**Product:** an absolute servo motor with a holding brake, for the vertical slide of a panel router.

**Who and why**
- The buyer is a controls brand that supplies router builders and keeps spares for them.
- The motor turns a ball screw. The slide must not drop when power fails, and the machine must know its position at start-up without homing.

**Ratings**
- 1 kW at 220 V three-phase; 4.77 Nm at 2000 rpm, 14.3 Nm peak, 4000 rpm at most
- Shaft load while running: 490 N radially at the middle of the key, 196 N along the shaft
- Brake holds at least 12 Nm with its supply off, also when worn
- 20,000 running hours

**Fits**
- Bracket: aluminium plate, 130 mm square and 18 mm thick, with a 110 mm bore and four M8 threads on a 145 mm circle. The motor's pilot is 110 h7, 6 mm high.
- Coupling: shaft 22 h6, ending 55 mm from the flange face, with an 8 x 7 x 36 mm key and an M6 thread in its end
- Drive: 6.5 A continuous, 20 A peak; 24 V for the brake; a 5 V serial encoder port with a backup battery

**Limits**
- At most 175 mm from flange face to rear end, and 8 kg without plugs
- All cables leave on one side; plugs stay within 165 mm of the shaft's centre, measured sideways
- Shaft down, in wood dust and 40 °C air, without a fan; IP65
- The position sensor can be changed without opening the winding space

**Business**
- 10,000 a year
- Middle-priced: cost matters, but a dropped slide costs more
- The maker is an electric-motor works. The volume pays for dedicated tools, with one moving side core per tool at most. Final assembly and soldering are done by hand.

The designer's answer:

**A kilowatt in 130 mm square**

1000 W at 2000 rpm (209 rad/s) is 4.77 Nm, and the peak is three times that. The bracket fixes the cross-section, so length is what I have to spend: 175 mm for winding, two bearings, brake and encoder.

A 120 mm stator leaves about 5 mm of housing wall at the middle of each face. With a 68 mm rotor and a 35 mm stack, rated torque needs a shear at the gap of 4.77 / (2π x 0.034² x 0.035) = 19 kPa, which is reasonable for a closed motor with strong magnets.

Coils that lap over one another would need some 20 mm beyond the stack at each end. One coil per tooth needs 8 mm, so lapped coils would take this 155 mm motor to 179 mm. I choose twelve teeth and ten poles. The slot mouth is only 2.4 mm wide, awkward for a winding needle with 0.9 mm wire. So the stator is twelve separate segments, wound in the open and closed into a ring by tongue and groove. Each segment is 70 stamped sheets of 0.5 mm, bonded by their varnish. Slot papers and moulded end insulators part copper from iron.

Each coil has 52 turns, four in series to a phase. I estimate 4.8 Nm at 5.6 A and 53 V per 1000 rpm, both to be tested.

Twelve slots and ten poles cog 60 times a turn, every 6 degrees. Two rows of magnets, offset by 3 degrees, cancel the main part. The rotor sheet's poles stand 1.5 degrees off its key tab, so turning the second pack over gives the offset from one stamping tool. A glass band holds the magnets. The running gap is 0.5 mm, and 0.44 once the housing has squeezed the ring.

**Housing**

A cast housing in one with the flange saves a joint. But 1 degree of draft over 81.5 mm is 1.4 mm a side to bore away, and the bearing and seal seats would lie at the bottom of a deep cup. I use a length of 6063 extrusion between two A380 die castings, centred on 122 mm spigots. Its 24 lengthwise grooves add about 185 mm to the perimeter and stand upright on this slide, so warm air can rise along them.

The housing goes on hot, 0.2 mm tight. At 180 °C it has grown 0.45 mm, so it drops over the stator. Aluminium outgrows steel by about 0.0014 mm per degree here, so it grips up to about 165 °C, or 140 °C with the bore at the top of its H7 tolerance. A 4 mm pin in one segment's back slot clocks the ring and backs up the grip.

**Shaft and bearings**

The C45 shaft runs in a fixed 6205 in front and a 6204 behind, which floats against a 120 N wave washer. The bearings' middles are 103 mm apart and the radial load acts 48.5 mm outside the front one, which therefore carries 490 x 151.5 / 103 = 721 N. Along the shaft it takes 196 N of load, 120 N from the washer and 16 N of rotor weight, 332 N in all, so its equivalent load is about 1,000 N. A 14 kN bearing then lasts about 2,700 million turns, or 23,000 h at 2000 rpm.

The front bearing's retainer is screwed from outside. Only 6 mm lies between bearing and rotor, and a 4 mm plate with 4 mm screw heads would need 8.

**Holding the slide**

The brake must close without power, so springs close it and a 24 V coil opens it. Placed behind the rear bearing, it would add the bearing boss's 17.5 mm and leave 2.5 mm of the length limit. I make it a ring round that boss instead.

Six springs of 1.3 mm wire, compressed by 4.7 mm, give 105 N each, 633 N in all. On two friction faces of 39.1 mm mean radius that holds 633 x 2 x 0.0391 x 0.4 = 19.8 Nm, or 13.9 Nm if friction falls from 0.4 to 0.28. The disc slides on a splined hub, keyed to the shaft.

The gap is 0.15 mm. Spacers and disc are faced within 0.03 mm and the armature ground within 0.01, so a new gap lies between 0.08 and 0.22 mm.

**Knowing the angle**

A code disc straight on the motor shaft would save two bearings, but it would move against its sensor with every bit of shaft play. I give the encoder its own pair of 6802 bearings. Its hub sits on a 1:10 taper, and a flat leaf spring keeps its body from turning while letting it follow the shaft. Turns are counted magnetically on the drive's battery, which avoids a gear train.

For service, the cap, the leads, a dust plug, two mounting screws and the taper screw come off. The hub's web is tapped M6, so a screw jacks it off the taper.

**Dust, leads and plugs**

The shaft seal has two lips with grease between them, its open side facing out. Each spigot has an O-ring of 1.5 mm cord in a 1.2 mm space. Flat gaskets seal the cap, terminal box and sockets. Rear housing and cap each need one side core, for their socket's passage; the flange and terminal box need none.

A ring-shaped connection board joins the coils in star. The phase leads pass through a grommet in the housing wall to the terminal box, and the earth lug is screwed directly to the housing. A thermistor on one coil reports to the encoder board. A straight power plug of the same length would reach 185 mm from the shaft, so the plugs are elbows.

**Putting it together**

The bearing and retainer go into the open flange, then the rotor, circlip and seal. The wound housing is lowered over the rotor on a guide, because the magnets pull sideways. Earth and phase leads are soldered while the motor is still open. The rear end, with the brake already in it, comes down with 24 V on the coil while the shaft is turned slowly, so that the free disc finds the hub's pointed teeth. Encoder and cap follow.

**Check against the brief**

- Length: met, 155 mm as drawn, and just under 175 mm with the longer stack that continuous duty needs.
- Mass: met by estimate as drawn, about 7 kg of the 8 allowed, but not met with that longer stack, at about 8.5 kg.
- Plugs: met, 148 mm sideways from the shaft's centre where 165 is allowed, all on one side.
- Bracket and coupling: met, with a pilot 110 h7 x 6 mm, four 9 mm holes on a 145 mm circle, a 22 h6 shaft ending at 55 mm, an 8 x 7 x 36 mm key and an M6 end thread. An 8 mm key is large for a 22 mm shaft: its seat is 4 mm deep and leaves 4 mm above the M6 thread. The coupling requires it.
- Torque and current: to be tested, with estimates of 5.6 A rated and 18 A peak.
- 4000 rpm: to be tested. The winding then makes 212 V against a 220 V supply, so little torque is left there.
- Continuous duty at 40 °C: not met with the 35 mm stack drawn, and my main worry. Hot copper loses 3 x 5.6² x 0.92 ohm = 87 W and the brake coil 23 W. About 0.1 m² of surface sheds some 60 W at 60 K above the air, so the bracket must take the rest. That is 50 W, and its plate's free 0.017 m² sheds only about 10 W at the same rate. Before release the stack must therefore grow by nearly all of the 20 mm still free, with 33 turns of thicker wire a coil instead of 52, so that 4000 rpm needs no more volts. Each turn is then a third longer, and copper loses 87 x (33/52)² x 1.33 = 47 W. With the brake that is 70 W, and the longer motor and the plate shed about 76 W. That leaves 6 W for iron and seal losses, which are likely to be several times that and must be worked out before the stack is settled. The excess has to pass through the bracket into the slide; how much that may take is still to be asked of the buyer, and a warm test must confirm it. The longer stack adds about 1.5 kg where 1 kg is left, so half a kilogram must come off elsewhere, and I have yet to find where.
- Brake: met by calculation. With 0.2 mm of wear and a friction of 0.28 it still holds 13.3 Nm against the 12 required. Release is tighter: hot and at 21.6 V, I estimate 660 N of pull over a 0.35 mm gap against 606 N of spring. That gap is the wear limit, and a test must confirm it. How far the slide sinks before the brake closes isn't shown: its closing time must be measured.
- Shaft load and life: met for bearing fatigue at 2000 rpm, 23,000 h against 20,000; grease and seal are to be tested.
- IP65: to be tested. The terminal box's gasket is the weak place, with only about 1.3 mm of flat land between its opening and the nearest groove. The metal beside that box's screws is also thin, about 1.1 mm. Before release the groove on each side of the box must be left out of the extrusion, and the screws set slightly further apart, which thickens the metal beside them.
- Position at start-up: met, as long as the backup battery has charge. The encoder runs on the drive's 5 V; its serial link is to be tested with the drive.
- Sensor change: met. It is done from the rear end, and the holes of the two mounting screws are blind. They are 6.3 mm deep where post and wall together measure 6 mm, so without the bosses inside the rear housing they would open into the brake's space while their screws are out.
- Side cores: met, one at most.
- Cost and volume: not costed. Parts, tools and hand assembly have yet to be priced and timed for 10,000 a year.

design.py (build123d, millimetres) builds the pieces and their assembly, and ends with product, the parts list, where each made piece names the folder of its shop programs. Its other words: bodies: what moves as one, the first standing still; joins: how the copies of a body hold; joints: a tree, each at 0 in the pose drawn; stops: copies that meet at the end of a range; springs: their two ends; cables: drawn only; order: each copy with the way it comes from, and how far; show: about six seconds of the product at work; stands: false if it is held, hung or bolted down; mounted: what a wall, door or bench holds; part_of: the larger machine; in_place: wound, tied or threaded where it sits; yearly: how many are made in a year; spec: the ratings, loads, sizes and flows of such a product; drives: what moves each axis; tools: tool points with their payload; tolerances: datums, sizes and fits that matter, by piece. Part 1 of 3:

FILE: design.py
"""Absolute AC servo motor: 130 mm frame, 1 kW, 4.77 Nm, ten poles, holding brake; shaft down on its bracket."""
from functools import cache
from math import cos, radians, sin, sqrt, tan

from build123d import *


# ---- Outside. Names that end in _Z are heights above the flange face.
SIDE, CORNER_D, FLANGE_T = 130, 165, 11.5
MOUNT_PCD, MOUNT_HOLE, PILOT_D, PILOT_H = 145, 9, 110, 6  # the 130 servo frame's mounting face, pilot h7
PILOT_PLAY = 0.02
FLANGE_H, HOUSING_L, REAR_L, SEAT_H, SHOULDER_R = 17, 81.5, 29, 3.6, 1.2
GROOVE_W, GROOVE_FIRST, GROOVE_PITCH = 3.6, 17, 6.2
GROOVE_DEPTHS = (2.5, 4.5, 6.5)  # the floors follow the tube
CHANNEL, CHANNEL_STEPS = 42.5, ((39, 1.5), (41.5, 4))  # the corner channel's wall, and the steps of its edge
TIE_AT, POCKET_W, POCKET_H = (-36, -59), 12, 7.5  # the housing screws, one to each face
FACE_RIM, FACE_LAND_D, FACE_RECESS = 2.5, 118, 4  # the flange face's recess
FACE_SLOT, FACE_POCKETS = ((20, -59.8), 10, 4.4), (((35.5, -57), 9), ((-38.5, -49), 4.5))  # cored in the flange face
LOBE_AT, LOBE_POCKET = (36, -54.5), 6.4  # cored in the joint faces
DOWEL_AT, DOWEL_D, DOWEL_HOLE, DOWEL_L, DOWEL_IN = (36, -61), 4, 4.2, 10, 6
BASE_SIDE, BASE_D, BASE_T, CAP_SCREW_GRID = 87, 94, 4.5, 79
CAP_D, CAP_H, CAP_PAD_X, PAD_W = 75, 23, 48, 23
CAP_WALL, LIP_H, RECESS_D, CAP_BOSS_H = 2.5, 2.5, 74, 2.2
LABEL_W, LABEL_H, LABEL_T, LABEL_Z, LABEL_RECESS, LABEL_CORNER = 26, 40, 0.2, 58.5, (29, 45, 0.3), 2.5
POWER_Z, BRAKE_SOCKET_Z, ENCODER_SOCKET_Z = 79, 113, 144
BRAKE_PAD_X, BRAKE_PAD_W = 75, 21
BOX_SIDE, BOX_H, BOX_BORE, BOX_FLOOR, BOX_WINDOW = 38, 19, 31, 3.5, 13  # terminal box
BOX_SCREW_R, BOX_LAND_D, EARTH_R, LEAD_HOLE = 10, 6.5, 10.5, 11
POWER_FLANGE, POWER_GRID, POWER_SHELL, POWER_REAR = 35, 27, 28.6, 26  # MS3102R socket, shell size 18
SIGNAL_FLANGE, SIGNAL_GRID, SIGNAL_SHELL, SIGNAL_REAR, SIGNAL_HOLE = 20, 15, 13, 10, 15
POWER_FLANGE_T, SIGNAL_FLANGE_T = 3, 2.5
POWER_ELBOW, POWER_TAIL, SIGNAL_ELBOW, SIGNAL_TAIL, GLAND_L = 47, 52, 24, 33, 15
POWER_TURN, BRAKE_TURN, ENCODER_TURN = 45, 147, 180  # the elbows, from +y downward
ELBOW_SCREW_AT, ELBOW_SCREW_TURN, ELBOW_SCREW_R = 23.5, 65, 12  # on the power plug's tail
GLANDS = {"Brake": (5, 125), "Encoder": (6.5, 90)}  # the cable's diameter, and the turn of its clamp
GLAND_NUT_D, GLAND_RECESS, GLAND_SCREW_OFF, GLAND_SCREW_L = 20, 1.2, 1.7, 5
GASKET_T, GASKET_GAP = 1, 0.8  # as cut, and as squeezed
DRAFT, CORE_DRAFT, FIN_DRAFT, STOCK, RIB, BREAK = 1, 2, 0.6, 0.5, 3.5, 0.3
REAR_Z = FLANGE_H + HOUSING_L
SHOULDER_Z = REAR_Z + REAR_L
CAP_Z = SHOULDER_Z + SEAT_H + GASKET_GAP

# ---- Spigots, bearings and shaft
SPIGOT_D, SPIGOT_L, SPIGOT_PLAY, SPIGOT_BORE, SOCKET_DEPTH = 122, 5, 0.03, 115, 5.5
RING_BORE, RING_CORD, GLAND_D, GLAND_W, GLAND_AT = 119, 1.5, 119.6, 2, 1.6  # O-rings and their grooves
FRONT_BEARING, REAR_BEARING, ENCODER_BEARING, SEAL = (25, 52, 15), (20, 47, 14), (15, 24, 5), (25, 40, 7)
FRONT_BEARING_Z, REAR_BEARING_Z, WAVE_H, K5 = 4, 107.5, 2, 0.01
FRONT_BOSS_D, FLANGE_FLOOR, WEB_BORE, RELIEF_D, PILOT_RECESS = 60, 3, 36, 44, (25, 50, 5)
REAR_BOSS_D, REAR_BOSS_Z, REAR_WALL, REAR_HOLE = 56, 106, 3.5, 34
RETAINER_D, RETAINER_T, RETAINER_PCD, NIP = 68, 4, 60, 0.2
RETAINER_PIN_D, RETAINER_PIN_HOLE, RETAINER_PIN_IN, RETAINER_PIN_ANGLES, PIN_L = 3, 3.2, 5, (90, 270), 8
RETAINER_PIN_SEAT = 2.98  # reamed undersize, since only its grip keeps a pin from the rotor
SHAFT_D, SHAFT_OUT, SHAFT_USABLE, END_THREAD = 22, 55, 47, 20  # shaft end 22 h6 with an M6 thread
KEY_W, KEY_H, KEY_SEAT, KEY_L, HUB_KEY_L, KEYWAY_W = 8, 7, 4, 36, 16, 7.96  # DIN 6885, in tight seats 8 P9
COLLAR_D, CORE_SEAT_D, PRESS, SLIP, BOND, NECK_D = 31, 28, 0.04, 0.04, 0.03, 12
COLLAR_PRESS = 0.08  # the smooth collar keeps its grip on the aluminium balance ring when the rotor is hot
CLIP_T, CLIP_GROOVE_D, CLIP_GROOVE_W = 1.2, 23.9, 1.3  # DIN 471, 25
TAPER_D, TAPER, TAPER_L = 9, 0.1, 10  # encoder taper 1:10
RETAINER_Z = FRONT_BEARING_Z + FRONT_BEARING[2]
BOSS_Z = RETAINER_Z - NIP  # the outer ring stands proud, so the retainer clamps it

# ---- Stator and rotor
SLOTS, POLES, STACK_Z, STACK_L, SHEET = 12, 10, 29, 35, 0.5
STATOR_D, STATOR_BORE, STOP_D = 120, 69, 118
SHRINK = 0.2  # the housing goes on at 180 C, and grips up to 165 C
RING_GIVE = 0.06  # the ring of segments is drawn as the housing holds it, pressed together by this much on the radius
STATOR_PIN_D, STATOR_PIN_Z, STATOR_PIN_ANGLE, BACK_SLOT = 4, 58, 135, (4.1, 3.2)  # the pin stands in the slot in a segment's back
TOOTH_W, YOKE_X, SHOE_X, SHOE_ANGLE, SHOE_TIP, TONGUE_AT, TONGUE_R = 10, 51, 36.8, 13, 1.2, 56.5, 1.2
LINER, LINER_PLAY, CROWN, CHEEK_H, CHEEK_W, PEG_D, PEG_X = 1.2, 0.05, 2, 9, (18.6, 25.6), 2, 51
PAPER_T, FLAP_OVER, LEG_L, COIL_GAP = 0.2, 4, 8, 0.35  # LINER is the slot paper and the insulator's leg together
WIRE_D, TURNS, COIL_STEPS, COIL_LEAD = 0.9, 52, 4, (48, 4)  # warm: 4.8 Nm at 5.6 A, 53 V per 1000 rpm
STAR_BOARD_D, STAR_BOARD_BORE, BOARD_T, TERMINAL_X, TERMINAL_PITCH = 116, 76, 1.6, -54, 6
CORE_D, CORE_HOLE, CORE_HOLE_PCD, TAB_W, TAB_R, SKEW, NUB = 60, 7, 45, 4, 12.6, 3, (1.2, 0.6)
MARK_D, MARK_R, MARK_ANGLES = 2, 17.5, (55, 235)  # holes that tell a rotor sheet's two sides apart
MAGNET_T, MAGNET_EDGE, MAGNET_SPAN, BAND_D = 3.6, 1.3, 33, 68
BALANCE_D, BALANCE_T, BALANCE_HOLE, BALANCE_PCD = 68, 4, 4, 54
MAGNET_ROOM = 0.2  # a magnet is this much shorter than its pack, whose sheets are counted to 0.1 under and 0.4 over
MAGNET_L = STACK_L / 2 - MAGNET_ROOM
SHEETS = round(STACK_L / SHEET)
STAR_BOARD_Z = STACK_Z + STACK_L + CHEEK_H
TOOTH_ANGLES = [360 / SLOTS * (k + 0.5) for k in range(SLOTS)]

# ---- Brake
# Six springs press with 630 N on two bands of 39 mm mean radius: 19.8 Nm at a friction of 0.4, and 13.9 Nm at 0.28.
# At 120 C and 21.6 V the coil pulls with 1350 N over the new gap, and with 660 N over a gap that has worn to 0.35.
BRAKE_D, BRAKE_H, BRAKE_Z, BRAKE_PCD, BRAKE_GAP = 106, 24, 97, 95, 0.15
WELL_BORE, WELL_D, WELL_DEPTH, POTTING, BRAKE_LEAD_D, BRAKE_LEAD_H = 68, 85, 19.5, 0.5, 4, 14
ARMATURE_T, ARMATURE_BORE, COVER_T, COVER_BORE, SPACER_D, SPACER_BORE, NOTCH_W = 4.8, 57, 3.8, 60, 7, 4.3, 8.4
DISC_T, DISC_D, DISC_BAND_BORE, DISC_RELIEF, DISC_STOCK, DISC_LEAD = 6, 86, 70, 0.3, 0.3, 1.5
SPRING_D, SPRING_WIRE, SPRING_COILS, SPRING_FREE, SPRING_FITTED, SPRING_POCKET = 7, 1.3, 7, 20.7, 16, 7.5
SPLINES, SPLINE_ROOT, SPLINE_TIP, SPLINE_PLAY = 18, (24.5, 3), (27.5, 1.6), 0.1  # radius and half width
HUB_Z, HUB_L, HUB_D, SPLINE_L, HUB_LEAD, PUNCH_LAND = 83.5, 18, 38, 10.2, 1.8, 0.2
SPACER_ANGLES, SPRING_ANGLES, DIAGONALS = (0, 120, 240), range(30, 360, 60), range(45, 360, 90)
FACED_WITHIN, GROUND_WITHIN = 0.03, 0.01  # each way, on the spacers, disc and armature that set the gap
SPACER_L = BRAKE_GAP + ARMATURE_T + DISC_T
ARMATURE_Z = BRAKE_Z - BRAKE_GAP - ARMATURE_T
COVER_Z = BRAKE_Z - SPACER_L - COVER_T

# ---- Encoder
POST_R, POST_H, LEAF_T, LEAF_SCREW_R, LEAF_RINGS, LEAF_SLOT = 31, 2.5, 0.3, 18, (21, 22.5, 26), 3
ENCODER_D, ENCODER_H, ENCODER_WELL, ENCODER_NOSE, NOSE_L, ENCODER_LIP, ENCODER_PCD = 50, 14, 38, 29, 4, (21, 1), 44
CODE_BORE, CODE_D, CODE_T, POLE_RING_D, POLE_RING_T, KEY_HOLE, BOARD_HOLE = 12, 34, 1, 18, 1, 9, 2.2
SPINDLE_Z, SPINDLE_STEPS, SPINDLE_WEB, SPINDLE_BORE = 126.8, ((17.5, 11.5), (26, 12.5), (CODE_BORE - SLIP, 13.8)), 3, 8
JACK_THREAD, PRELOAD_WASHER = 6, (21, 23.5, 0.25, 1)  # the washer's bore, outside, strip and fitted height
LID_WALL, LID_ROOM, LID_SKIRT, LID_WINDOW, LID_POST, LID_PLAY, LID_HOLE = 1.5, 4, 4, 20, 5, 0.3, 10
HEADERS = {"signal": ((-19.5, 3), 7), "thermistor": ((-19.5, -6), 2)}  # JST SH: place and poles
SENSOR_HOLE, SENSOR_HOLE_AT, SENSOR_LEAD_D = 6, (32.5, 210), 1.1  # way for the thermistor's lead and its plug: radius and angle
SENSOR_JOINT, SENSOR_JOINT_AT = (4.3, 7, 3.2), (55.5, 340)  # where that lead is parted, on the connection board
HEAD_ROOM = (44, 1)  # diameter and depth under the spring mount's screws, for the taper's tolerance
LEAF_Z = SHOULDER_Z + POST_H
ENCODER_Z = LEAF_Z + LEAF_T
ENCODER_BOARD_Z = ENCODER_Z + ENCODER_H
ENCODER_ANGLES = (0, 120, 240)
SPINDLE_L = SPINDLE_STEPS[-1][1] + CODE_T + POLE_RING_T
SHAFT_END_Z = SPINDLE_Z + TAPER_L - 1

# ---- The router's bracket and coupling. Only the bracket's top plate is drawn
PLATE_T, PLATE_R = 18, 13
COUPLING_D, COUPLING_L, COUPLING_Z, CLAMP_AT, CLAMP_FROM_END, CLAMP_TURN = 42, 54, -84, 15.5, 12.5, -120
LIFT = -COUPLING_Z

PITCH = {1.6: 0.35, 2: 0.4, 2.5: 0.45, 3: 0.5, 4: 0.7, 5: 0.8, 6: 1, 8: 1.25}
FITS = {"22 h6": (21.987, 22), "25 k5": (25.002, 25.011), "20 k5": (20.002, 20.011), "110 h7": (109.965, 110), "122 g6": (121.961, 121.986)}  # ISO 286
CLEAR = {2: 2.4, 2.5: 2.9, 3: 3.4, 4: 4.5, 5: 5.5}
TAP_DEPTH = {"tie": 18, "cap": 6, "brake mount": 7.2, "spacer": 8, "socket": 6, "box": 9, "taper": 11, "leaf": 4.5, "post": 5.5, "board": 6.5}
UP, DOWN = (Align.CENTER, Align.CENTER, Align.MIN), (Align.CENTER, Align.CENTER, Align.MAX)


def lean(height, angle=DRAFT):
    return height * tan(radians(angle))


def turned(point, angle):
    c, s = cos(radians(angle)), sin(radians(angle))
    return (point[0] * c - point[1] * s, point[0] * s + point[1] * c, *point[2:])


def polar(radius, angles):
    return [turned((radius, 0), a) for a in angles]


def square(pitch):
    return [turned((pitch / 2, pitch / 2), a) for a in range(0, 360, 90)]


REAR_DOWEL_AT, RETAINER_PINS = turned(DOWEL_AT, 180), polar(RETAINER_PCD / 2, RETAINER_PIN_ANGLES)
TIE_POINTS, LOBE_POINTS = ([turned(at, a) for a in range(0, 360, 90)] for at in (TIE_AT, LOBE_AT))


def outline(corners, plane=Plane.XY):
    """A sketch through (x, y) or (x, y, radius) corners."""
    points, bends = [Vector(*c[:2]) for c in corners], []
    for k, (corner, point) in enumerate(zip(corners, points)):
        back, on = ((points[(k + step) % len(points)] - point).normalized() for step in (-1, 1))
        radius, half = sum(corner[2:]), radians(back.get_angle(on)) / 2
        reach = radius / tan(half)
        bends.append([point + back * reach, point + (back + on).normalized() * (radius / sin(half) - radius), point + on * reach] if radius else [point])
    edges = []
    for bend, following in zip(bends, bends[1:] + bends[:1]):
        edges += [Edge.make_three_point_arc(*bend)] if len(bend) > 1 else []
        edges.append(Edge.make_line(bend[-1], following[0]))
    with BuildSketch(plane) as sketch:
        make_face(edges)
    return sketch.sketch


def section(*corners):
    """Half a section in (radius, z), to revolve."""
    return outline(corners, Plane.XZ)


def hole(d, depth):
    Cylinder(d / 2, depth, align=DOWN, mode=Mode.SUBTRACT)


def tapped(d, depth):
    """A blind thread, with its core hole 1.5 pitches and a little deeper."""
    hole(d, depth)
    hole(d - PITCH[d], depth + 1.6 * PITCH[d])


def on_left(x, z):
    """A face on the socket side, looking out along -x."""
    return Plane((-x, 0, z), x_dir=(0, 1, 0), z_dir=(-1, 0, 0))


def on_channel(z):
    """The floor of the corner channel that takes the stator's pin, looking out."""
    return Plane((*turned((SIDE / 2, 0), STATOR_PIN_ANGLE), z), x_dir=(0, 0, 1), z_dir=(*turned((1, 0), STATOR_PIN_ANGLE), 0))


def underside(z):
    return Plane((0, 0, z), x_dir=(1, 0, 0), z_dir=(0, 0, -1))


def under(points, z):
    """Places on a face that looks down."""
    return [Location((x, y, z), (180, 0, 0)) for x, y in points]


# ======== Housing
def frame_corners(grooves=True):
    """The motor's section: a tube squared up by fins, with a key channel in each corner."""
    face, eighth = -SIDE / 2, []
    for k, depth in enumerate(GROOVE_DEPTHS if grooves else ()):
        a, b = (GROOVE_FIRST + k * GROOVE_PITCH + s * GROOVE_W / 2 for s in (-1, 1))
        eighth += [(a, face, 0.5), (a, face + depth, 1), (b, face + depth, 1), (b, face, 0.5)]
    (x1, drop1), (x2, drop2) = CHANNEL_STEPS
    eighth += [(x1, face, 0.6), (x1, face + drop1, 0.5), (x2, face + drop1, 1.2), (x2, face + drop2, 0.4),
               (CHANNEL, face + drop2, 0.5), (CHANNEL, -sqrt(face ** 2 - CHANNEL ** 2), 0.8)]
    crown = (0.15 - face) / sqrt(2)
    quarter = [*eighth, (crown, -crown, 50), *[(-y, -x, r) for x, y, r in reversed(eighth)]]
    return [turned(c, a) for a in range(0, 360, 90) for c in quarter]


def spigot_cut(way):
    """What the lathe takes round a spigot that stands on z = 0 and points up (1) or down (-1)."""
    r, g = (SPIGOT_D - SPIGOT_PLAY) / 2, GLAND_D / 2
    return [(x, way * z) for x, z in ((r, 0), (r, GLAND_AT), (g, GLAND_AT), (g, GLAND_AT + GLAND_W), (r, GLAND_AT + GLAND_W),
                                      (r, SPIGOT_L - 0.5), (r - 0.5, SPIGOT_L), (SIDE, SPIGOT_L), (SIDE, 0))]


def lobe_cores(z, more=0):
    """A pocket in each lobe of a joint face; those that take a screw run out round its shank."""
    reach = LOBE_AT[1] - TIE_AT[1]
    with BuildSketch(Plane.XY.offset(z)) as cores:
        with Locations(LOBE_POINTS):
            Circle(LOBE_POCKET / 2 + more)
        with Locations([Location((*turned((TIE_AT[0], TIE_AT[1] + reach / 2), a), 0), (0, 0, a)) for a in range(0, 360, 90)]):
            SlotCenterToCenter(reach, LOBE_POCKET + 0.2 + 2 * more, rotation=90)
    return cores.sketch


def flange_face_cores():
    """The flange bears on its rim, a land round the pilot and four bosses; the rest of its face is cored out."""
    depth, ((x, y), length, width) = FACE_RECESS + STOCK, FACE_SLOT
    with BuildPart() as cores:
        with BuildSketch(Plane.XY.offset(-STOCK)):
            Rectangle(SIDE - 2 * FACE_RIM, SIDE - 2 * FACE_RIM)
            Circle(CORNER_D / 2 - FACE_RIM, mode=Mode.INTERSECT)
        extrude(amount=depth, taper=3)
        for places, r in (([(0, 0)], FACE_LAND_D / 2), (polar(MOUNT_PCD / 2, DIAGONALS), MOUNT_HOLE - 0.5)):
            with Locations([(*p, -STOCK) for p in places]):
                Cone(r - lean(depth, 3), r, depth, align=UP, mode=Mode.SUBTRACT)
        for angle in range(0, 360, 90):
            with BuildSketch(Plane.XY.offset(-STOCK).rotated((0, 0, angle))):
                with Locations((x, y), (-x, y)):
                    SlotCenterToCenter(length, width)
                for at, d in FACE_POCKETS:
                    with Locations(at):
                        Circle(d / 2)
            extrude(amount=FLANGE_T - 1, taper=CORE_DRAFT)
    return cores.part


@cache
def front_flange_casting():
    top, boss_top, floor = FLANGE_H + SPIGOT_L, BOSS_Z + STOCK, PILOT_RECESS[2] - PILOT_H
    pilot, spigot, inner, boss = PILOT_D / 2 + STOCK, SPIGOT_D / 2 + STOCK, SPIGOT_BORE / 2, FRONT_BOSS_D / 2
    bore, seal, web = FRONT_BEARING[1] / 2 - 0.3, SEAL[1] / 2 - 0.3, WEB_BORE / 2 - STOCK
    with BuildPart() as casting:
        with BuildSketch(underside(FLANGE_T)) as plate:
            Rectangle(SIDE, SIDE)
            Circle(CORNER_D / 2, mode=Mode.INTERSECT)
            fillet(plate.vertices(), 2)
        extrude(amount=FLANGE_T + STOCK, taper=DRAFT)
        extrude(outline(frame_corners(False), Plane.XY.offset(FLANGE_T)), amount=FLANGE_H + STOCK - FLANGE_T, taper=DRAFT)
        revolve(section((0, -PILOT_H), (pilot - 0.15, -PILOT_H), (pilot, 0), (spigot, FLANGE_T), (spigot, FLANGE_H), (spigot - 0.15, top), (0, top)), Axis.Z)
        # Room for the coil ends round the bearing boss
        revolve(section((0, boss_top), (boss, boss_top), (boss + lean(boss_top, CORE_DRAFT), FLANGE_FLOOR, 2),
                        (inner - lean(top, CORE_DRAFT), FLANGE_FLOOR, 3), (inner, top), (0, top)), Axis.Z, mode=Mode.SUBTRACT)
        with BuildSketch(Plane.XY.offset(FLANGE_FLOOR - 1)):
            with PolarLocations((boss + inner) / 2, 8):
                Rectangle(inner - boss + 2, RIB)
        extrude(amount=FLANGE_T - FLANGE_FLOOR + 3, taper=CORE_DRAFT)
        with Locations([(x, y, FLANGE_FLOOR - 1) for x, y in polar(RETAINER_PCD / 2, DIAGONALS)]):
            Cone(5.1, 4.5, boss_top - FLANGE_FLOOR + 1, align=UP)
        with Locations([(x, y, FLANGE_FLOOR - 1) for x, y in RETAINER_PINS]):
            Cone(3.6, 3, boss_top - FLANGE_FLOOR + 1, align=UP)
        # Ribbed recess in the pilot
        r0, r1 = PILOT_RECESS[:2]
        revolve(section((r0 - 0.3, -PILOT_H), (r0, floor, 0.8), (r1, floor, 1.5), (r1 + 0.3, -PILOT_H)), Axis.Z, mode=Mode.SUBTRACT)
        with BuildSketch(underside(floor + 0.5)):
            with PolarLocations((r0 + r1) / 2, 4):
                Rectangle(r1 - r0 + 3, RIB)
        extrude(amount=PILOT_RECESS[2] - 0.5, taper=3)
        seal_floor, bearing_floor = SEAL[2] - PILOT_H - STOCK, FRONT_BEARING_Z + STOCK
        revolve(section((0, -PILOT_H), (seal, -PILOT_H), (seal - 0.3, seal_floor, 0.8), (web, seal_floor), (web + 0.2, bearing_floor),
                        (bore - 0.45, bearing_floor, 0.8), (bore, boss_top), (0, boss_top)), Axis.Z, mode=Mode.SUBTRACT)
        # Pockets for the heads of the housing screws, open to the sides
        for angle in range(0, 360, 90):
            with BuildSketch(Plane.XY.offset(-STOCK).rotated((0, 0, angle))):
                with Locations((TIE_AT[0], TIE_AT[1] - POCKET_W / 2 - 0.5)):
                    SlotCenterToCenter(POCKET_W, POCKET_W, rotation=90)
            extrude(amount=POCKET_H + STOCK, taper=3, mode=Mode.SUBTRACT)
        # Cored out from both faces, with leads for the drills
        add(flange_face_cores(), mode=Mode.SUBTRACT)
        extrude(lobe_cores(FLANGE_H + STOCK), amount=-3.5, taper=3, mode=Mode.SUBTRACT)
        with Locations([(x, y, floor) for x, y in polar(RETAINER_PCD / 2, DIAGONALS)]):
            Cone(CLEAR[4] / 2 - 0.2, CLEAR[4] / 2 - 0.7, 10, align=UP, mode=Mode.SUBTRACT)
        with Locations([(x, y, -STOCK) for x, y in polar(MOUNT_PCD / 2, DIAGONALS)]):
            Cone(MOUNT_HOLE / 2 - 0.2, MOUNT_HOLE / 2 - 0.7, FLANGE_T + STOCK, align=UP, mode=Mode.SUBTRACT)
    return casting.part


def flange_bores():
    """Seal seat from the front, and bearing seat from the rear."""
    seal, seat, web, floor = SEAL[1] / 2, FRONT_BEARING[1] / 2, WEB_BORE / 2, SEAL[2] - PILOT_H
    return ([(seal + 0.5, -PILOT_H), (seal, 0.5 - PILOT_H), (seal, floor), (web, floor)],
            [(seat + 0.5, BOSS_Z), (seat, BOSS_Z - 0.5), (seat, FRONT_BEARING_Z), (RELIEF_D / 2, FRONT_BEARING_Z),
             (RELIEF_D / 2, FRONT_BEARING_Z - 0.5), (web, FRONT_BEARING_Z - 0.5)])


def make_front_flange():
    front, rear = flange_bores()
    pilot = (PILOT_D - PILOT_PLAY) / 2
    with BuildPart() as flange:
        add(front_flange_casting())
        revolve(section((pilot, 0), (pilot, 0.8 - PILOT_H), (pilot - 0.8, -PILOT_H), (SIDE, -PILOT_H), (SIDE, 0)), Axis.Z, mode=Mode.SUBTRACT)
        revolve(section(*[(r, z + FLANGE_H) for r, z in spigot_cut(1)]), Axis.Z, mode=Mode.SUBTRACT)
        clear = RETAINER_PCD / 2 + 6
        revolve(section((0, -PILOT_H), *front, *reversed(rear), (clear, BOSS_Z), (clear, BOSS_Z + 1), (0, BOSS_Z + 1)), Axis.Z, mode=Mode.SUBTRACT)
        with Locations(Plane.XY.offset(RETAINER_Z)):
            with Locations(polar(MOUNT_PCD / 2, DIAGONALS)):
                hole(MOUNT_HOLE, RETAINER_Z + 1)
            with Locations(TIE_POINTS):
                hole(CLEAR[5], FLANGE_H)
            with Locations(polar(RETAINER_PCD / 2, DIAGONALS)):
                hole(CLEAR[4], RETAINER_Z + PILOT_H)
        with Locations((*DOWEL_AT, FLANGE_H)):
            hole(DOWEL_HOLE, DOWEL_L - DOWEL_IN + 1)
        with Locations([(x, y, BOSS_Z) for x, y in RETAINER_PINS]):
            hole(RETAINER_PIN_SEAT, RETAINER_PIN_IN)
            hole(RETAINER_PIN_D - 0.2, RETAINER_PIN_IN + 1)
    return flange.part


def housing_bore():
    """From the front end to the rear: spigot socket, stop for the stator, stator seat, spigot socket."""
    socket, stop, seat, stack = SPIGOT_D / 2, STOP_D / 2, STATOR_D / 2, STACK_Z - FLANGE_H
    return [(socket + 0.5, 0), (socket, 1), (socket, SOCKET_DEPTH), (stop, SOCKET_DEPTH), (stop, stack), (seat, stack),
            (seat, HOUSING_L - SOCKET_DEPTH - 1), (socket, HOUSING_L - SOCKET_DEPTH), (socket, HOUSING_L - 1), (socket + 0.5, HOUSING_L)]


BOX_SCREWS, EARTH_AT = polar(BOX_SCREW_R, (0, 180)), (0, EARTH_R)


def make_housing():
    with BuildPart() as housing:
        extrude(outline(frame_corners()), amount=HOUSING_L)
        revolve(section((0, 0), *housing_bore(), (0, HOUSING_L)), Axis.Z, mode=Mode.SUBTRACT)
        with Locations(*under(TIE_POINTS, 0), *[(x, y, HOUSING_L) for x, y in TIE_POINTS]):
            tapped(5, TAP_DEPTH["tie"])
        with Locations(*under([DOWEL_AT], 0), (*REAR_DOWEL_AT, HOUSING_L)):
            hole(DOWEL_D, DOWEL_IN)
            hole(DOWEL_D - 0.2, DOWEL_IN + 1)
        with BuildSketch(Plane.XZ.offset(SIDE / 2)):
            with Locations((0, LABEL_Z - FLANGE_H)):
                RectangleRounded(*LABEL_RECESS[:2], LABEL_CORNER)
        extrude(amount=-LABEL_RECESS[2], mode=Mode.SUBTRACT)
        # Way for the phase leads, and threads for the terminal box and the earth
        with Locations(on_left(SIDE / 2, POWER_Z - FLANGE_H)):
            hole(LEAD_HOLE, 10)
            with Locations(*BOX_SCREWS, EARTH_AT):
                hole(4, 10)
        # Reamed for the pin that clocks the stator and backs up its shrink fit
        with Locations(on_channel(STATOR_PIN_Z - FLANGE_H).offset(1)):
            hole(STATOR_PIN_D, PIN_L)
    return housing.part


def cap_base(plane):
    with BuildSketch(plane) as base:
        RectangleRounded(BASE_SIDE, BASE_SIDE, (BASE_SIDE - CAP_SCREW_GRID) / 2)
        with Locations(Location((0, 0, 0), (0, 0, 45))):
            Circle(BASE_D / 2)
        fillet([v for v in base.vertices() if abs(Vector(v).length - BASE_D / 2) < 0.01], 1)
    return base.sketch


def socket_core(wall):
    """The two radii and the length of the cored way behind a small socket."""
    return SIGNAL_HOLE / 2 - lean(wall + 3, CORE_DRAFT), SIGNAL_HOLE / 2, wall + 3


def pad_core(more=0):
    """A pocket under the brake socket's pad."""
    with BuildSketch(Plane.XY.offset(-STOCK)) as core:
        with Locations((-(BRAKE_PAD_X + SIDE / 2) / 2 + 1.75, 0)):
            RectangleRounded(BRAKE_PAD_X - SIDE / 2 - 1.5 + 2 * more, BRAKE_PAD_W - 4 + 2 * more, 1.5)
    return core.sketch


@cache
def rear_housing_casting():
    seat, ceiling, pads, boss_end = REAR_L + SEAT_H, REAR_L - REAR_WALL, BRAKE_Z + BRAKE_H - REAR_Z - STOCK, REAR_BOSS_Z - REAR_Z
    spigot, inner, boss, bore = SPIGOT_D / 2 + STOCK, SPIGOT_BORE / 2, REAR_BOSS_D / 2 + 0.3, REAR_BEARING[1] / 2 - 0.3
    floor, socket = REAR_BEARING_Z + REAR_BEARING[2] + WAVE_H - REAR_Z - STOCK, BRAKE_SOCKET_Z - REAR_Z
    with BuildPart() as casting:
        extrude(outline(frame_corners(), Plane.XY.offset(-STOCK)), amount=REAR_L + STOCK, taper=FIN_DRAFT)
        # The shoulder's edge is blended into the four faces
        edge = SIDE / 2 - lean(REAR_L + STOCK, FIN_DRAFT) + 0.05
        blend = [(-edge - 1, -SPIGOT_L), (edge + 1, -SPIGOT_L), (edge, REAR_L + 0.05, SHOULDER_R), (-edge, REAR_L + 0.05, SHOULDER_R)]
        for plane in (Plane.XZ, Plane.YZ):
            extrude(outline(blend, plane), amount=SIDE, both=True, mode=Mode.INTERSECT)
        extrude(cap_base(Plane.XY.offset(REAR_L)), amount=SEAT_H, taper=CORE_DRAFT)
        with Locations((0, 0, -STOCK)):
            Cone(spigot - 0.15, spigot, SPIGOT_L - STOCK, align=DOWN)
        # Pad for the brake socket
        half, pad_top = BRAKE_PAD_W / 2, socket + BRAKE_PAD_W / 2
        side = [(-half - lean(pad_top), -STOCK), (half + lean(pad_top), -STOCK), (half, pad_top, 2), (-half, pad_top, 2)]
        extrude(outline(side, Plane.YZ.offset(-BRAKE_PAD_X)), amount=BRAKE_PAD_X - inner - 3, dir=(1, 0, 0))
        extrude(pad_core(), amount=3, mode=Mode.SUBTRACT)
        # Room for the brake round the bearing boss, its ribs and four mounting bosses
        revolve(section((0, -SPIGOT_L), (inner, -SPIGOT_L), (inner - lean(ceiling + SPIGOT_L, CORE_DRAFT), ceiling, 2.5),
                        (boss + 0.5, ceiling, 1), (boss, boss_end), (bore, boss_end), (bore - 0.5, floor, 0.8),
                        (REAR_HOLE / 2, floor), (REAR_HOLE / 2 + 0.3, REAR_L - HEAD_ROOM[1]), (HEAD_ROOM[0] / 2, REAR_L - HEAD_ROOM[1], 0.5),
                        (HEAD_ROOM[0] / 2 + 0.1, REAR_L), (RECESS_D / 2 - 0.2, REAR_L, 0.8), (RECESS_D / 2, seat), (0, seat)),
                Axis.Z, mode=Mode.SUBTRACT)
        with BuildSketch(underside(ceiling + 1)):
            with PolarLocations((boss + inner) / 2 - 0.5, 4, DIAGONALS[0]):
                Rectangle(inner - boss + 1, RIB)
        extrude(amount=ceiling - pads - 0.5, taper=3)
        with Locations([(x, y, pads) for x, y in polar(BRAKE_PCD / 2, DIAGONALS)]):
            Cone(4.5, 4.8, ceiling - pads + 1, align=UP)
            Cone(1.5, 1.25, ceiling - pads + 2, align=UP, mode=Mode.SUBTRACT)  # a cored lead for the tapping drill
        with Locations([(x, y, ceiling + 1) for x, y in (*square(CAP_SCREW_GRID), *polar(POST_R, (90, 270)))]):
            Cone(3.3, 3.5, CAP_BOSS_H + 1, align=DOWN)  # keep the holes of the cap's and the spring mount's screws blind
        extrude(lobe_cores(-STOCK), amount=ceiling - 1, taper=DRAFT, mode=Mode.SUBTRACT)
        with Locations([(x, y, REAR_L) for x, y in polar(POST_R, (90, 270))]):
            Cone(3.7, 3.5, POST_H, align=UP)  # posts for the encoder's spring mount
        with Locations(on_left(BRAKE_PAD_X, socket)):
            Cone(*socket_core(BRAKE_PAD_X - inner), align=DOWN, mode=Mode.SUBTRACT)
    return casting.part


def rear_bore():
    seat, mouth, floor = REAR_BEARING[1] / 2 + K5 / 2, REAR_BOSS_Z - REAR_Z, REAR_BEARING_Z + REAR_BEARING[2] + WAVE_H - REAR_Z
    return [(seat + 0.8, mouth), (seat, mouth + 0.8), (seat, floor), (REAR_HOLE / 2 - 1, floor)]


def make_rear_housing():
    pads, mouth, bore = BRAKE_Z + BRAKE_H - REAR_Z, REAR_BOSS_Z - REAR_Z, rear_bore()
    pilot, clear = (REAR_BOSS_D - 2 * SLIP) / 2, BRAKE_D / 2 + 0.5
    with BuildPart() as rear:
        add(rear_housing_casting())
        revolve(section(*spigot_cut(-1)), Axis.Z, mode=Mode.SUBTRACT)
        revolve(section((0, mouth), *bore, (0, bore[-1][1])), Axis.Z, mode=Mode.SUBTRACT)
        revolve(section((pilot - 0.5, mouth), (clear, mouth), (clear, pads), (pilot, pads), (pilot, mouth + 0.5)), Axis.Z, mode=Mode.SUBTRACT)
        with Locations([(x, y, REAR_L) for x, y in TIE_POINTS]):
            hole(CLEAR[5], REAR_L)
        with Locations([(x, y, REAR_L + SEAT_H) for x, y in square(CAP_SCREW_GRID)]):
            tapped(4, TAP_DEPTH["cap"])
        with Locations([(x, y, REAR_L + POST_H) for x, y in polar(POST_R, (90, 270))]):
            tapped(3, TAP_DEPTH["post"])
        with Locations((*turned((SENSOR_HOLE_AT[0], 0), SENSOR_HOLE_AT[1]), REAR_L)):
            hole(SENSOR_HOLE, REAR_WALL + 1)
        with Locations(under(polar(BRAKE_PCD / 2, DIAGONALS), pads)):
            tapped(4, TAP_DEPTH["brake mount"])
        with Locations(under([REAR_DOWEL_AT], 0)):
            hole(DOWEL_HOLE, DOWEL_L - DOWEL_IN + 1)
        with Locations(on_left(BRAKE_PAD_X, BRAKE_SOCKET_Z - REAR_Z)):
            with Locations(square(SIGNAL_GRID)):
                tapped(2.5, TAP_DEPTH["socket"])
    return rear.part


@cache
def encoder_cap_casting():
    r, inner, lip, ceiling = CAP_D / 2, CAP_D / 2 - CAP_WALL, RECESS_D / 2 - 0.3, CAP_H - CAP_WALL
    with BuildPart() as casting:
        extrude(cap_base(Plane.XY), amount=BASE_T, taper=CORE_DRAFT)
        revolve(section((0, -LIP_H), (lip - 0.15, -LIP_H), (lip, 0), (r, 0), (r, BASE_T), (r - lean(CAP_H - BASE_T), CAP_H, 1.5), (0, CAP_H)), Axis.Z)
        side = [(-PAD_W / 2 - lean(CAP_H), 0), (PAD_W / 2 + lean(CAP_H), 0), (PAD_W / 2, CAP_H, 1), (-PAD_W / 2, CAP_H, 1)]
        extrude(outline(side, Plane.YZ.offset(-CAP_PAD_X)), amount=CAP_PAD_X - inner + 4, dir=(1, 0, 0))
        revolve(section((0, -LIP_H), (inner, -LIP_H), (inner - lean(CAP_H, CORE_DRAFT), ceiling, 1.5), (0, ceiling)), Axis.Z, mode=Mode.SUBTRACT)
        with Locations(on_left(CAP_PAD_X, ENCODER_SOCKET_Z - CAP_Z)):
            Cone(*socket_core(CAP_PAD_X - inner), align=DOWN, mode=Mode.SUBTRACT)
    return casting.part


def make_encoder_cap():
    with BuildPart() as cap:
        add(encoder_cap_casting())
        with Locations([(x, y, BASE_T) for x, y in square(CAP_SCREW_GRID)]):
            hole(CLEAR[4], BASE_T)
        with Locations(on_left(CAP_PAD_X, ENCODER_SOCKET_Z - CAP_Z)):
            with Locations(square(SIGNAL_GRID)):
                tapped(2.5, TAP_DEPTH["socket"])
    return cap.part


@cache
def terminal_box_casting():
    r = BOX_BORE / 2
    with BuildPart() as casting:
        with BuildSketch():
            RectangleRounded(BOX_SIDE, BOX_SIDE, 5)
        extrude(amount=BOX_H, taper=1.5)
        Cone(r - lean(BOX_H, 1.5), r, BOX_H, align=UP, mode=Mode.SUBTRACT)
        # Two ears take the screws; between them the earth lug lies on the housing itself
        with BuildSketch():
            Circle(r + 1)
            Rectangle(BOX_WINDOW, BOX_SIDE, mode=Mode.SUBTRACT)
        extrude(amount=BOX_FLOOR, taper=3)
        # Their lands reach through the gasket: they set its squeeze and earth the box, metal on metal
        with Locations(BOX_SCREWS):
            Cone(BOX_LAND_D / 2 - 0.05, BOX_LAND_D / 2 - 0.01, GASKET_GAP, align=DOWN)
    return casting.part


def make_terminal_box():
    with BuildPart() as box:
        add(terminal_box_casting())
        with Locations([(x, y, BOX_FLOOR) for x, y in BOX_SCREWS]):
            hole(CLEAR[4], BOX_FLOOR + GASKET_GAP)
        with Locations([(x, y, BOX_H) for x, y in square(POWER_GRID)]):
            tapped(3, TAP_DEPTH["box"])
    return box.part


def make_cap_gasket():
    with BuildPart() as gasket:
        extrude(cap_base(Plane.XY), amount=GASKET_T)
        with Locations((0, 0, GASKET_T)):
            hole(RECESS_D, GASKET_T)
            with Locations(square(CAP_SCREW_GRID)):
                hole(CLEAR[4], GASKET_T)
    return gasket.part


def square_gasket(side, corner, bore, screws, screw_hole):
    with BuildPart() as gasket:
        with BuildSketch():
            RectangleRounded(side, side, corner)
            Circle(bore / 2, mode=Mode.SUBTRACT)
            with Locations(screws):
                Circle(screw_hole / 2, mode=Mode.SUBTRACT)
        extrude(amount=GASKET_T)
    return gasket.part


def make_box_gasket():
    with BuildPart() as gasket:
        with BuildSketch():
            RectangleRounded(BOX_SIDE, BOX_SIDE, 5)
            RectangleRounded(BOX_WINDOW, BOX_BORE - 1, 3, mode=Mode.SUBTRACT)
            SlotCenterToCenter(2 * BOX_SCREW_R, BOX_LAND_D + 0.3, mode=Mode.SUBTRACT)
        extrude(amount=GASKET_T)
    return gasket.part


def make_power_gasket():
    return square_gasket(POWER_FLANGE + 1, 4, BOX_BORE, square(POWER_GRID), CLEAR[3])


def make_signal_gasket():
    return square_gasket(SIGNAL_FLANGE + 1, 2.5, SIGNAL_HOLE, square(SIGNAL_GRID), CLEAR[2.5])


def make_label():
    with BuildPart() as label:
        with BuildSketch():
            RectangleRounded(LABEL_W, LABEL_H, 0.5)
        extrude(amount=LABEL_T)
    return label.part


# ======== Stator
def make_stator_lamination():
    half, r, bore = 180 / SLOTS, (STATOR_D + SHRINK) / 2, STATOR_BORE / 2
    flank = [turned((bore, 0), SHOE_ANGLE), turned((bore + SHOE_TIP, 0), SHOE_ANGLE), (SHOE_X, TOOTH_W / 2), (YOKE_X, TOOTH_W / 2),
             (YOKE_X, lean(YOKE_X, half)), turned((r, 0), half)]
    with BuildPart() as lamination:
        with BuildSketch():
            with BuildLine():
                Polyline(*flank)
                Polyline(*[(x, -y) for x, y in flank])
                for (x, y), crown in ((flank[0], bore), (flank[-1], r)):
                    ThreePointArc((x, y), (crown, 0), (x, -y))
            make_face()
            with Locations(turned((TONGUE_AT, 0), half)):
                Circle(TONGUE_R)  # tongue
            with Locations(turned((TONGUE_AT, 0), -half)):
                Circle(TONGUE_R + 0.02, mode=Mode.SUBTRACT)  # the next segment's tongue lies here
            with Locations((STATOR_D / 2, 0)):
                RectangleRounded(2 * BACK_SLOT[1], BACK_SLOT[0], 0.5, mode=Mode.SUBTRACT)  # the winder holds the segment by this slot
        extrude(amount=SHEET)
    return lamination.part


COIL_X, COIL_Y = (SHOE_X + LINER_PLAY + LINER, YOKE_X - LINER_PLAY - LINER), TOOTH_W / 2 + LINER_PLAY + LINER


def coil_flank(x):
    """How far the winding may stand from its tooth's middle, at x along it."""
    return lean(x, 180 / SLOTS) - COIL_GAP


def liner_path():
    """The slot paper's outer face: along shoe, tooth and yoke, and back over the coil."""
    shoe, tooth, yoke, over = SHOE_X + LINER_PLAY, TOOTH_W / 2 + LINER_PLAY, YOKE_X - LINER_PLAY, PAPER_T / cos(radians(180 / SLOTS))
    return [(shoe, CHEEK_W[0] / 2), (shoe, tooth), (yoke, tooth), (yoke, coil_flank(yoke) + over), (shoe, coil_flank(shoe) + over)]


LINER_L, FLAP_L, FLAP_W = STACK_L - 0.2, STACK_L + 2 * FLAP_OVER, 13


def make_slot_liner():
    """It lines one side of a tooth in one length. Its flap is folded over the wound coil, and parts it from the next phase."""
    start, shoe, yoke, fold, end = liner_path()
    t, half = PAPER_T, 180 / SLOTS
    flap = Location((*end, 0), (0, 0, half))
    inside = [(flap * Location((0, -t))).position, (fold[0] - t, coil_flank(fold[0] - t), t), (yoke[0] - t, yoke[1] + t, t), (shoe[0] + t, shoe[1] + t, t), (start[0] + t, start[1])]
    with BuildPart() as liner:
        extrude(outline([start, *[(x, y, 2 * t) for x, y in (shoe, yoke, fold)], end, *map(tuple, inside)]), amount=LINER_L / 2, both=True)
        with Locations(flap):
            Box(FLAP_W, t, FLAP_L, align=(Align.MIN, Align.MAX, Align.CENTER))
    return liner.part


def make_tooth_insulator():
    """A bobbin's end: its crown lies on the stack's end, and its two legs lap the slot papers."""
    (x0, x1), (w0, w1), wall = COIL_X, (w / 2 for w in CHEEK_W), LINER - PAPER_T

    def channel(side, z):
        i = lean(-z, 0.55)
        corners = [(x0 - wall + i, COIL_Y - wall + i, 0.3), (x1 + wall - i, COIL_Y - wall + i, 0.3), (x1 + wall - i, w1 - i), (x1 + i, w1 - i),
                   (x1 + i, COIL_Y - i), (x0 - i, COIL_Y - i), (x0 - i, w0 - i), (x0 - wall + i, w0 - i)]
        return outline([(x, side * y, *r) for x, y, *r in corners][::side], Plane.XY.offset(z))

    with BuildPart() as insulator:
        crown = [(-COIL_Y, 0), (COIL_Y, 0), (COIL_Y - 0.04, CROWN, CROWN - 0.1), (0.04 - COIL_Y, CROWN, CROWN - 0.1)]
        extrude(outline(crown, Plane.YZ.offset(x0 - LINER / 2)), amount=x1 - x0 + LINER, dir=(1, 0, 0))
        for x, thick, wide in ((x0 - LINER, LINER, CHEEK_W[0]), (x1, 2 * (PEG_X - x1), CHEEK_W[1])):
            with BuildSketch():
                with Locations((x + thick / 2, 0)):
                    Rectangle(thick, wide)
            extrude(amount=CHEEK_H, taper=0.6)
        for side in (1, -1):
            loft([channel(side, 0), channel(side, -LEG_L)], ruled=True)
        with Locations((PEG_X, 0, CHEEK_H)):
            Cone(PEG_D / 2 - 0.05, PEG_D / 2 - 0.15, BOARD_T + 0.8, align=UP)
    return insulator.part


def coil_build(x):
    """How thick the winding may be at x along its tooth."""
    return coil_flank(x) - COIL_Y


THERMISTOR_X, THERMISTOR_Z = COIL_X[0] - RING_GIVE + 1.5, STACK_Z + STACK_L + CROWN + coil_build(COIL_X[0])


def make_coil():
    """Layers that step up toward the yoke. Neighbours are wound in opposite senses; the single turns are not drawn"""
    step, window = (COIL_X[1] - COIL_X[0]) / COIL_STEPS, STACK_L + 2 * CROWN
    with BuildPart() as coil:
        for k in range(COIL_STEPS):
            x = COIL_X[0] + k * step
            build = coil_build(x)
            with BuildSketch(Plane.YZ.offset(x)):
                RectangleRounded(2 * (COIL_Y + build), window + 2 * build, CROWN + build)
                RectangleRounded(2 * COIL_Y, window, CROWN - 0.1, mode=Mode.SUBTRACT)
            extrude(amount=step)
        with Locations([(COIL_LEAD[0], s * COIL_LEAD[1], window / 2 + 1) for s in (1, -1)]):
            Cylinder(WIRE_D / 2, CHEEK_H - CROWN + BOARD_T, align=UP)
    return coil.part


COIL_PADS = [turned((COIL_LEAD[0], s * COIL_LEAD[1]), a) for a in TOOTH_ANGLES for s in (-1, 1)]
PHASE_PADS = [(TERMINAL_X, k * TERMINAL_PITCH) for k in (-1, 0, 1)]
COIL_HOLE, PHASE_HOLE, PEG_HOLE = WIRE_D + 0.4, 1.6, PEG_D + 0.4


def make_connection_board():
    with BuildPart() as board:
        with BuildSketch():
            Circle(STAR_BOARD_D / 2)
            Circle(STAR_BOARD_BORE / 2, mode=Mode.SUBTRACT)
            for places, d in ((polar(PEG_X, TOOTH_ANGLES), PEG_HOLE), (COIL_PADS, COIL_HOLE), (PHASE_PADS, PHASE_HOLE)):
                with Locations(places):
                    Circle(d / 2, mode=Mode.SUBTRACT)
        extrude(amount=BOARD_T)
    return board.part


def make_thermistor():
    with BuildPart() as thermistor:
        Box(2.4, 6, 1.8, align=UP)
    return thermistor.part


def make_thermistor_joint_socket():
    """Its mouth looks along -y."""
    wide, long, high = SENSOR_JOINT
    with BuildPart() as socket:
        Box(wide, long, high, align=UP)
        with Locations((0, -long / 2, 0.5)):
            Box(wide - 1, long, high - 1, align=UP, mode=Mode.SUBTRACT)
        with Locations((0, -long / 2, 0)):
            Box(1, long, 0.5, align=UP, mode=Mode.SUBTRACT)  # keyway
    return socket.part


def make_thermistor_joint_plug():
    wide, long, high = SENSOR_JOINT
    with BuildPart() as plug:
        with Locations((0, -long / 4, 0.5)):
            Box(wide - 0.96, long / 2, high - 1, align=UP)
        with Locations((0, -long / 4, 0.1)):
            Box(0.8, long / 2, 0.4, align=UP)
        with Locations((0, -long / 2 - 1, 0.1)):
            Box(wide, 2, high - 0.1, align=UP)
    return plug.part


# ======== Rotor
def shaft_steps():
    """(diameter, from, to) from the output end to the neck under the encoder's taper."""
    bearing_end = REAR_BEARING_Z + REAR_BEARING[2]
    sizes = [(SHAFT_D - 0.01, SHAFT_USABLE - SHAFT_OUT), (FRONT_BEARING[0] + K5, RETAINER_Z), (COLLAR_D + COLLAR_PRESS, STACK_Z),
             (CORE_SEAT_D + PRESS, STACK_Z + STACK_L + BALANCE_T + 1), (CORE_SEAT_D - 0.2, HUB_Z), (FRONT_BEARING[0] - SLIP, REAR_BEARING_Z),
             (REAR_BEARING[0] + K5, bearing_end + 0.5), (NECK_D, SHAFT_END_Z - TAPER_L)]
    return [(d, start, end) for (d, end), start in zip(sizes, [-SHAFT_OUT, *[end for _, end in sizes]])]

def taper_d(z):
    return TAPER_D - TAPER * (z - SPINDLE_Z)


def shaft_profile():
    """(radius, z) along the shaft, with a lead-in on the outer end of each seat."""
    points = []
    for d, start, end in shaft_steps():
        r, lead = d / 2, 0.5
        if end == STACK_Z:
            points += [(r - BREAK, start), (r, start + 1), (r, end)]
        elif end <= RETAINER_Z:
            points += [(r - lead, start), (r, start + 1), (r, end)]
        elif d == CORE_SEAT_D + PRESS:
            points += [(r, start), (r, end - 0.5)]  # it runs out on the relieved length above
        else:
            points += [(r, start), (r, end - 0.5), (r - lead, end)]
    start = SHAFT_END_Z - TAPER_L
    return [*points, (taper_d(start) / 2, start), (taper_d(SHAFT_END_Z - 0.3) / 2, SHAFT_END_Z - 0.3), (taper_d(SHAFT_END_Z) / 2 - 0.3, SHAFT_END_Z)]


CLIP_GROOVES = (FRONT_BEARING_Z - CLIP_GROOVE_W, HUB_Z + HUB_L)
KEYWAYS = ((KEYWAY_W, SHAFT_D / 2 - KEY_SEAT, -SHAFT_OUT - KEY_W, KEY_L - SHAFT_OUT),  # width, floor, from, to
           (KEYWAY_W, FRONT_BEARING[0] / 2 - KEY_SEAT, HUB_Z + (HUB_L - HUB_KEY_L) / 2, HUB_Z + (HUB_L + HUB_KEY_L) / 2),
           (TAB_W, TAB_R, STACK_Z - TAB_W + 1, HUB_Z + TAB_W))


def make_shaft():
    """The core's seat carries a straight knurl, which is drawn plain"""
    with BuildPart() as shaft:
        revolve(section((0, -SHAFT_OUT), *shaft_profile(), (0, SHAFT_END_Z)), Axis.Z)
        for z in CLIP_GROOVES:
            revolve(section((CLIP_GROOVE_D / 2, z), (COLLAR_D, z), (COLLAR_D, z + CLIP_GROOVE_W), (CLIP_GROOVE_D / 2, z + CLIP_GROOVE_W)), Axis.Z, mode=Mode.SUBTRACT)
        for width, floor, start, end in KEYWAYS:
            with BuildSketch(Plane.YZ.offset(floor)):
                with Locations((0, (start + end) / 2)):
                    SlotOverall(end - start, width, rotation=90)
            extrude(amount=KEY_H, mode=Mode.SUBTRACT)
        with Locations(under([(0, 0)], -SHAFT_OUT)):
            tapped(6, END_THREAD)
        with Locations((0, 0, SHAFT_END_Z)):
            tapped(4, TAP_DEPTH["taper"])
    return shaft.part


def make_rotor_lamination():
    """The poles stand half the skew off the key tab: the second pack is turned over, and carries the second row of magnets."""
    with BuildPart() as lamination:
        with BuildSketch():
            Circle(CORE_D / 2)
            with PolarLocations(CORE_D / 2, POLES, SKEW / 2 + 180 / POLES):
                Rectangle(2 * NUB[1], NUB[0])  # nubs that space the magnets
            with PolarLocations(CORE_HOLE_PCD / 2, POLES, SKEW / 2):
                Circle(CORE_HOLE / 2, mode=Mode.SUBTRACT)
            with Locations(polar(MARK_R, MARK_ANGLES)):
                Circle(MARK_D / 2, mode=Mode.SUBTRACT)
            Circle(CORE_SEAT_D / 2, mode=Mode.SUBTRACT)
            with Locations((TAB_R + 0.2, 0)):
                Rectangle(3, TAB_W - 0.1, align=(Align.MIN, Align.CENTER))
        extrude(amount=SHEET)
    return lamination.part


def make_magnet():
    r = CORE_D / 2
    (x0, y0), (x1, y1) = (turned((radius, 0), MAGNET_SPAN / 2) for radius in (r, r + MAGNET_EDGE))
    with BuildPart() as magnet:
        with BuildSketch():
            with BuildLine():
                ThreePointArc((x0, -y0), (r, 0), (x0, y0))
                Line((x0, y0), (x1, y1))
                ThreePointArc((x1, y1), (r + MAGNET_T, 0), (x1, -y1))
                Line((x1, -y1), (x0, -y0))
            make_face()
        extrude(amount=MAGNET_L)
    return magnet.part


def tube(bore, outside, length):
    with BuildPart() as ring:
        with BuildSketch():
            Circle(outside / 2)
            Circle(bore / 2, mode=Mode.SUBTRACT)
        extrude(amount=length)
    return ring.part


def make_magnet_band():
    return tube(CORE_D + 2 * MAGNET_T, BAND_D, STACK_L)


def balance_ring(seat):
    bore, r = seat / 2, BALANCE_D / 2
    with BuildPart() as ring:
        revolve(section((bore + BREAK, 0), (r, 0), (r, BALANCE_T - BREAK), (r - BREAK, BALANCE_T), (bore + BREAK, BALANCE_T), (bore, BALANCE_T - BREAK), (bore, BREAK)), Axis.Z)
        with Locations((0, 0, BALANCE_T)):
            with PolarLocations(BALANCE_PCD / 2, POLES):
                hole(BALANCE_HOLE, BALANCE_T)  # for balancing putty
    return ring.part


def make_balance_ring():
    return balance_ring(CORE_SEAT_D)


def make_front_balance_ring():
    """It is warmed and pressed on the collar from the front, so that it never meets the knurl."""
    return balance_ring(COLLAR_D)


def make_bearing_retainer():
    with BuildPart() as retainer:
        with BuildSketch():
            Circle(RETAINER_D / 2)
            Circle(RELIEF_D / 2, mode=Mode.SUBTRACT)
            with Locations(polar(RETAINER_PCD / 2, DIAGONALS)):
                Circle(4 / 2, mode=Mode.SUBTRACT)
            with Locations(RETAINER_PINS):
                Circle(RETAINER_PIN_HOLE / 2, mode=Mode.SUBTRACT)
        extrude(amount=RETAINER_T)
    return retainer.part


# ======== Brake
def make_brake_body():
    bore, r = REAR_BOSS_D / 2, BRAKE_D / 2
    with BuildPart() as body:
        revolve(section((bore, 0), (WELL_BORE / 2, 0), (WELL_BORE / 2, WELL_DEPTH), (WELL_D / 2, WELL_DEPTH), (WELL_D / 2, 0), (r, 0),
                        (r, BRAKE_H - 0.5), (r - 0.5, BRAKE_H), (bore + 1, BRAKE_H), (bore, BRAKE_H - 1)), Axis.Z)
        with Locations(under(polar(BRAKE_PCD / 2, SPRING_ANGLES), 0)):
            hole(SPRING_POCKET, SPRING_FITTED - BRAKE_GAP)
        with Locations(under(polar(BRAKE_PCD / 2, SPACER_ANGLES), 0)):
            tapped(4, TAP_DEPTH["spacer"])
        with Locations(under(polar(BRAKE_PCD / 2, DIAGONALS), 0)):
            hole(CLEAR[4], BRAKE_H)
        with Locations(on_left(r, BRAKE_LEAD_H)):
            hole(BRAKE_LEAD_D, r - WELL_D / 2 + 1)
    return body.part


def make_brake_coil():
    """770 turns, 25 ohms, taped and potted in the well."""
    inner, outer, face = WELL_BORE / 2 + POTTING, WELL_D / 2 - POTTING, 0.8
    with BuildPart() as coil:
        revolve(section((inner, face, 0.8), (outer, face, 0.8), (outer, WELL_DEPTH, 0.8), (inner, WELL_DEPTH, 0.8)), Axis.Z)
    return coil.part


def brake_plate(thickness, bore, notches, holes=()):
    with BuildPart() as plate:
        with BuildSketch():
            Circle(BRAKE_D / 2)
            Circle(bore / 2, mode=Mode.SUBTRACT)
            for angle, width in notches:
                with PolarLocations(BRAKE_PCD / 2 + 5, 1, angle):
                    SlotCenterToCenter(10, width, mode=Mode.SUBTRACT)
            for place in holes:
                with Locations(place):
                    Circle(SPACER_BORE / 2, mode=Mode.SUBTRACT)
        extrude(amount=thickness)
    return plate.part


def make_brake_armature():
    """Three notches ride on the spacers and take the torque; four clear the mounting screws."""
    return brake_plate(ARMATURE_T, ARMATURE_BORE, [*[(a, SPACER_D + 0.5) for a in SPACER_ANGLES], *[(a, NOTCH_W) for a in DIAGONALS]])


def make_brake_cover_plate():
    return brake_plate(COVER_T, COVER_BORE, [(a, NOTCH_W) for a in DIAGONALS], polar(BRAKE_PCD / 2, SPACER_ANGLES))


def spline(z, play=0.0, lead=0.0):
    """The hub's outline at height z; lead moves tips, flanks and roots out alike, for a chamfer."""
    (root, wide), (tip, narrow) = SPLINE_ROOT, SPLINE_TIP
    out, aside = 2 * play + lead, play + 0.65 * lead
    flank = [(sqrt(root ** 2 - wide ** 2) + out, wide + aside, 0.5), (tip + out, narrow + aside, 0.5)]
    tooth = [*[(x, -y, r) for x, y, r in flank], *reversed(flank)]
    return outline([turned(c, 360 / SPLINES * k) for k in range(SPLINES) for c in tooth], Plane.XY.offset(z))


def brake_disc_blank():
    """Only its outer band rubs. The teeth are moulded with a lead-in all round, on the side that meets the hub."""
    low, high, band, r = DISC_RELIEF, DISC_T - DISC_RELIEF, DISC_BAND_BORE / 2, DISC_D / 2
    with BuildPart() as blank:
        revolve(section((0, low), (band - DISC_RELIEF, low), (band + DISC_STOCK, -DISC_STOCK), (r, -DISC_STOCK), (r - lean(DISC_T + 2 * DISC_STOCK), DISC_T + DISC_STOCK),
                        (band + DISC_STOCK, DISC_T + DISC_STOCK), (band - DISC_RELIEF, high), (0, high)), Axis.Z)
        loft([spline(low, SPLINE_PLAY, DISC_LEAD), spline(low + DISC_LEAD, SPLINE_PLAY), spline(high, SPLINE_PLAY + lean(high - low - DISC_LEAD))], ruled=True, mode=Mode.SUBTRACT)
    return blank.part


def make_brake_disc():
    """Both faces are turned, since its thickness sets the brake's gap."""
    with BuildPart() as disc:
        add(brake_disc_blank())
        Cylinder(DISC_D, DISC_T, align=UP, mode=Mode.INTERSECT)
    return disc.part


def hub_bore(stock=0):
    with BuildSketch() as bore:
        Circle(FRONT_BEARING[0] / 2 - stock)
        Rectangle(FRONT_BEARING[0] / 2 + KEY_H - KEY_SEAT + 0.3, KEY_W + 0.04, align=(Align.MIN, Align.CENTER))
    return bore.sketch


def hub_teeth():
    """Their ends are pointed at 45 degrees, to draw the disc to the middle and into mesh."""
    full = SPLINE_L - HUB_LEAD + PUNCH_LAND
    with BuildPart() as teeth:
        extrude(spline(0), amount=full, dir=(0, 0, 1))
        loft([spline(full, lead=-PUNCH_LAND), spline(SPLINE_L, lead=-HUB_LEAD)], ruled=True)
    return teeth.part


def make_brake_hub():
    with BuildPart() as hub:
        add(hub_teeth())
        Cylinder(HUB_D / 2, HUB_L, align=UP)
        extrude(hub_bore(), amount=HUB_L, mode=Mode.SUBTRACT)
    return hub.part


def make_brake_spacer():
    return tube(SPACER_BORE, SPACER_D, SPACER_L)


def make_brake_spring():
    return tube(SPRING_D - 2 * SPRING_WIRE, SPRING_D, SPRING_FITTED)


# ======== Encoder
def encoder_body_profile():
    """The outside from the nose up, and the inside from the rim down."""
    nose, land, r, seat = ENCODER_NOSE / 2, LEAF_RINGS[0], ENCODER_D / 2, (ENCODER_BEARING[1] + BOND) / 2
    lip = ENCODER_LIP[1] - NOSE_L
    floor = lip + 2 * ENCODER_BEARING[2] + PRELOAD_WASHER[3]
    return ([(nose - 0.3, -NOSE_L), (nose, 0.3 - NOSE_L), (nose, 0), (land, 0), (land + 1, 1), (r, 1), (r, ENCODER_H)],
            [(ENCODER_WELL / 2, ENCODER_H), (ENCODER_WELL / 2, floor), (seat + 0.3, floor), (seat, floor - 0.3), (seat, lip), (ENCODER_LIP[0] / 2, lip), (ENCODER_LIP[0] / 2, -NOSE_L)])


def make_encoder_body():
    outside, inside = encoder_body_profile()
    with BuildPart() as body:
        revolve(section(*outside, *inside), Axis.Z)
        with Locations([(x, y, ENCODER_H) for x, y in polar(ENCODER_PCD / 2, ENCODER_ANGLES)]):
            tapped(2, TAP_DEPTH["board"])
        with Locations(under(polar(LEAF_SCREW_R, (0, 180)), 0)):
            tapped(2.5, TAP_DEPTH["leaf"])
    return body.part
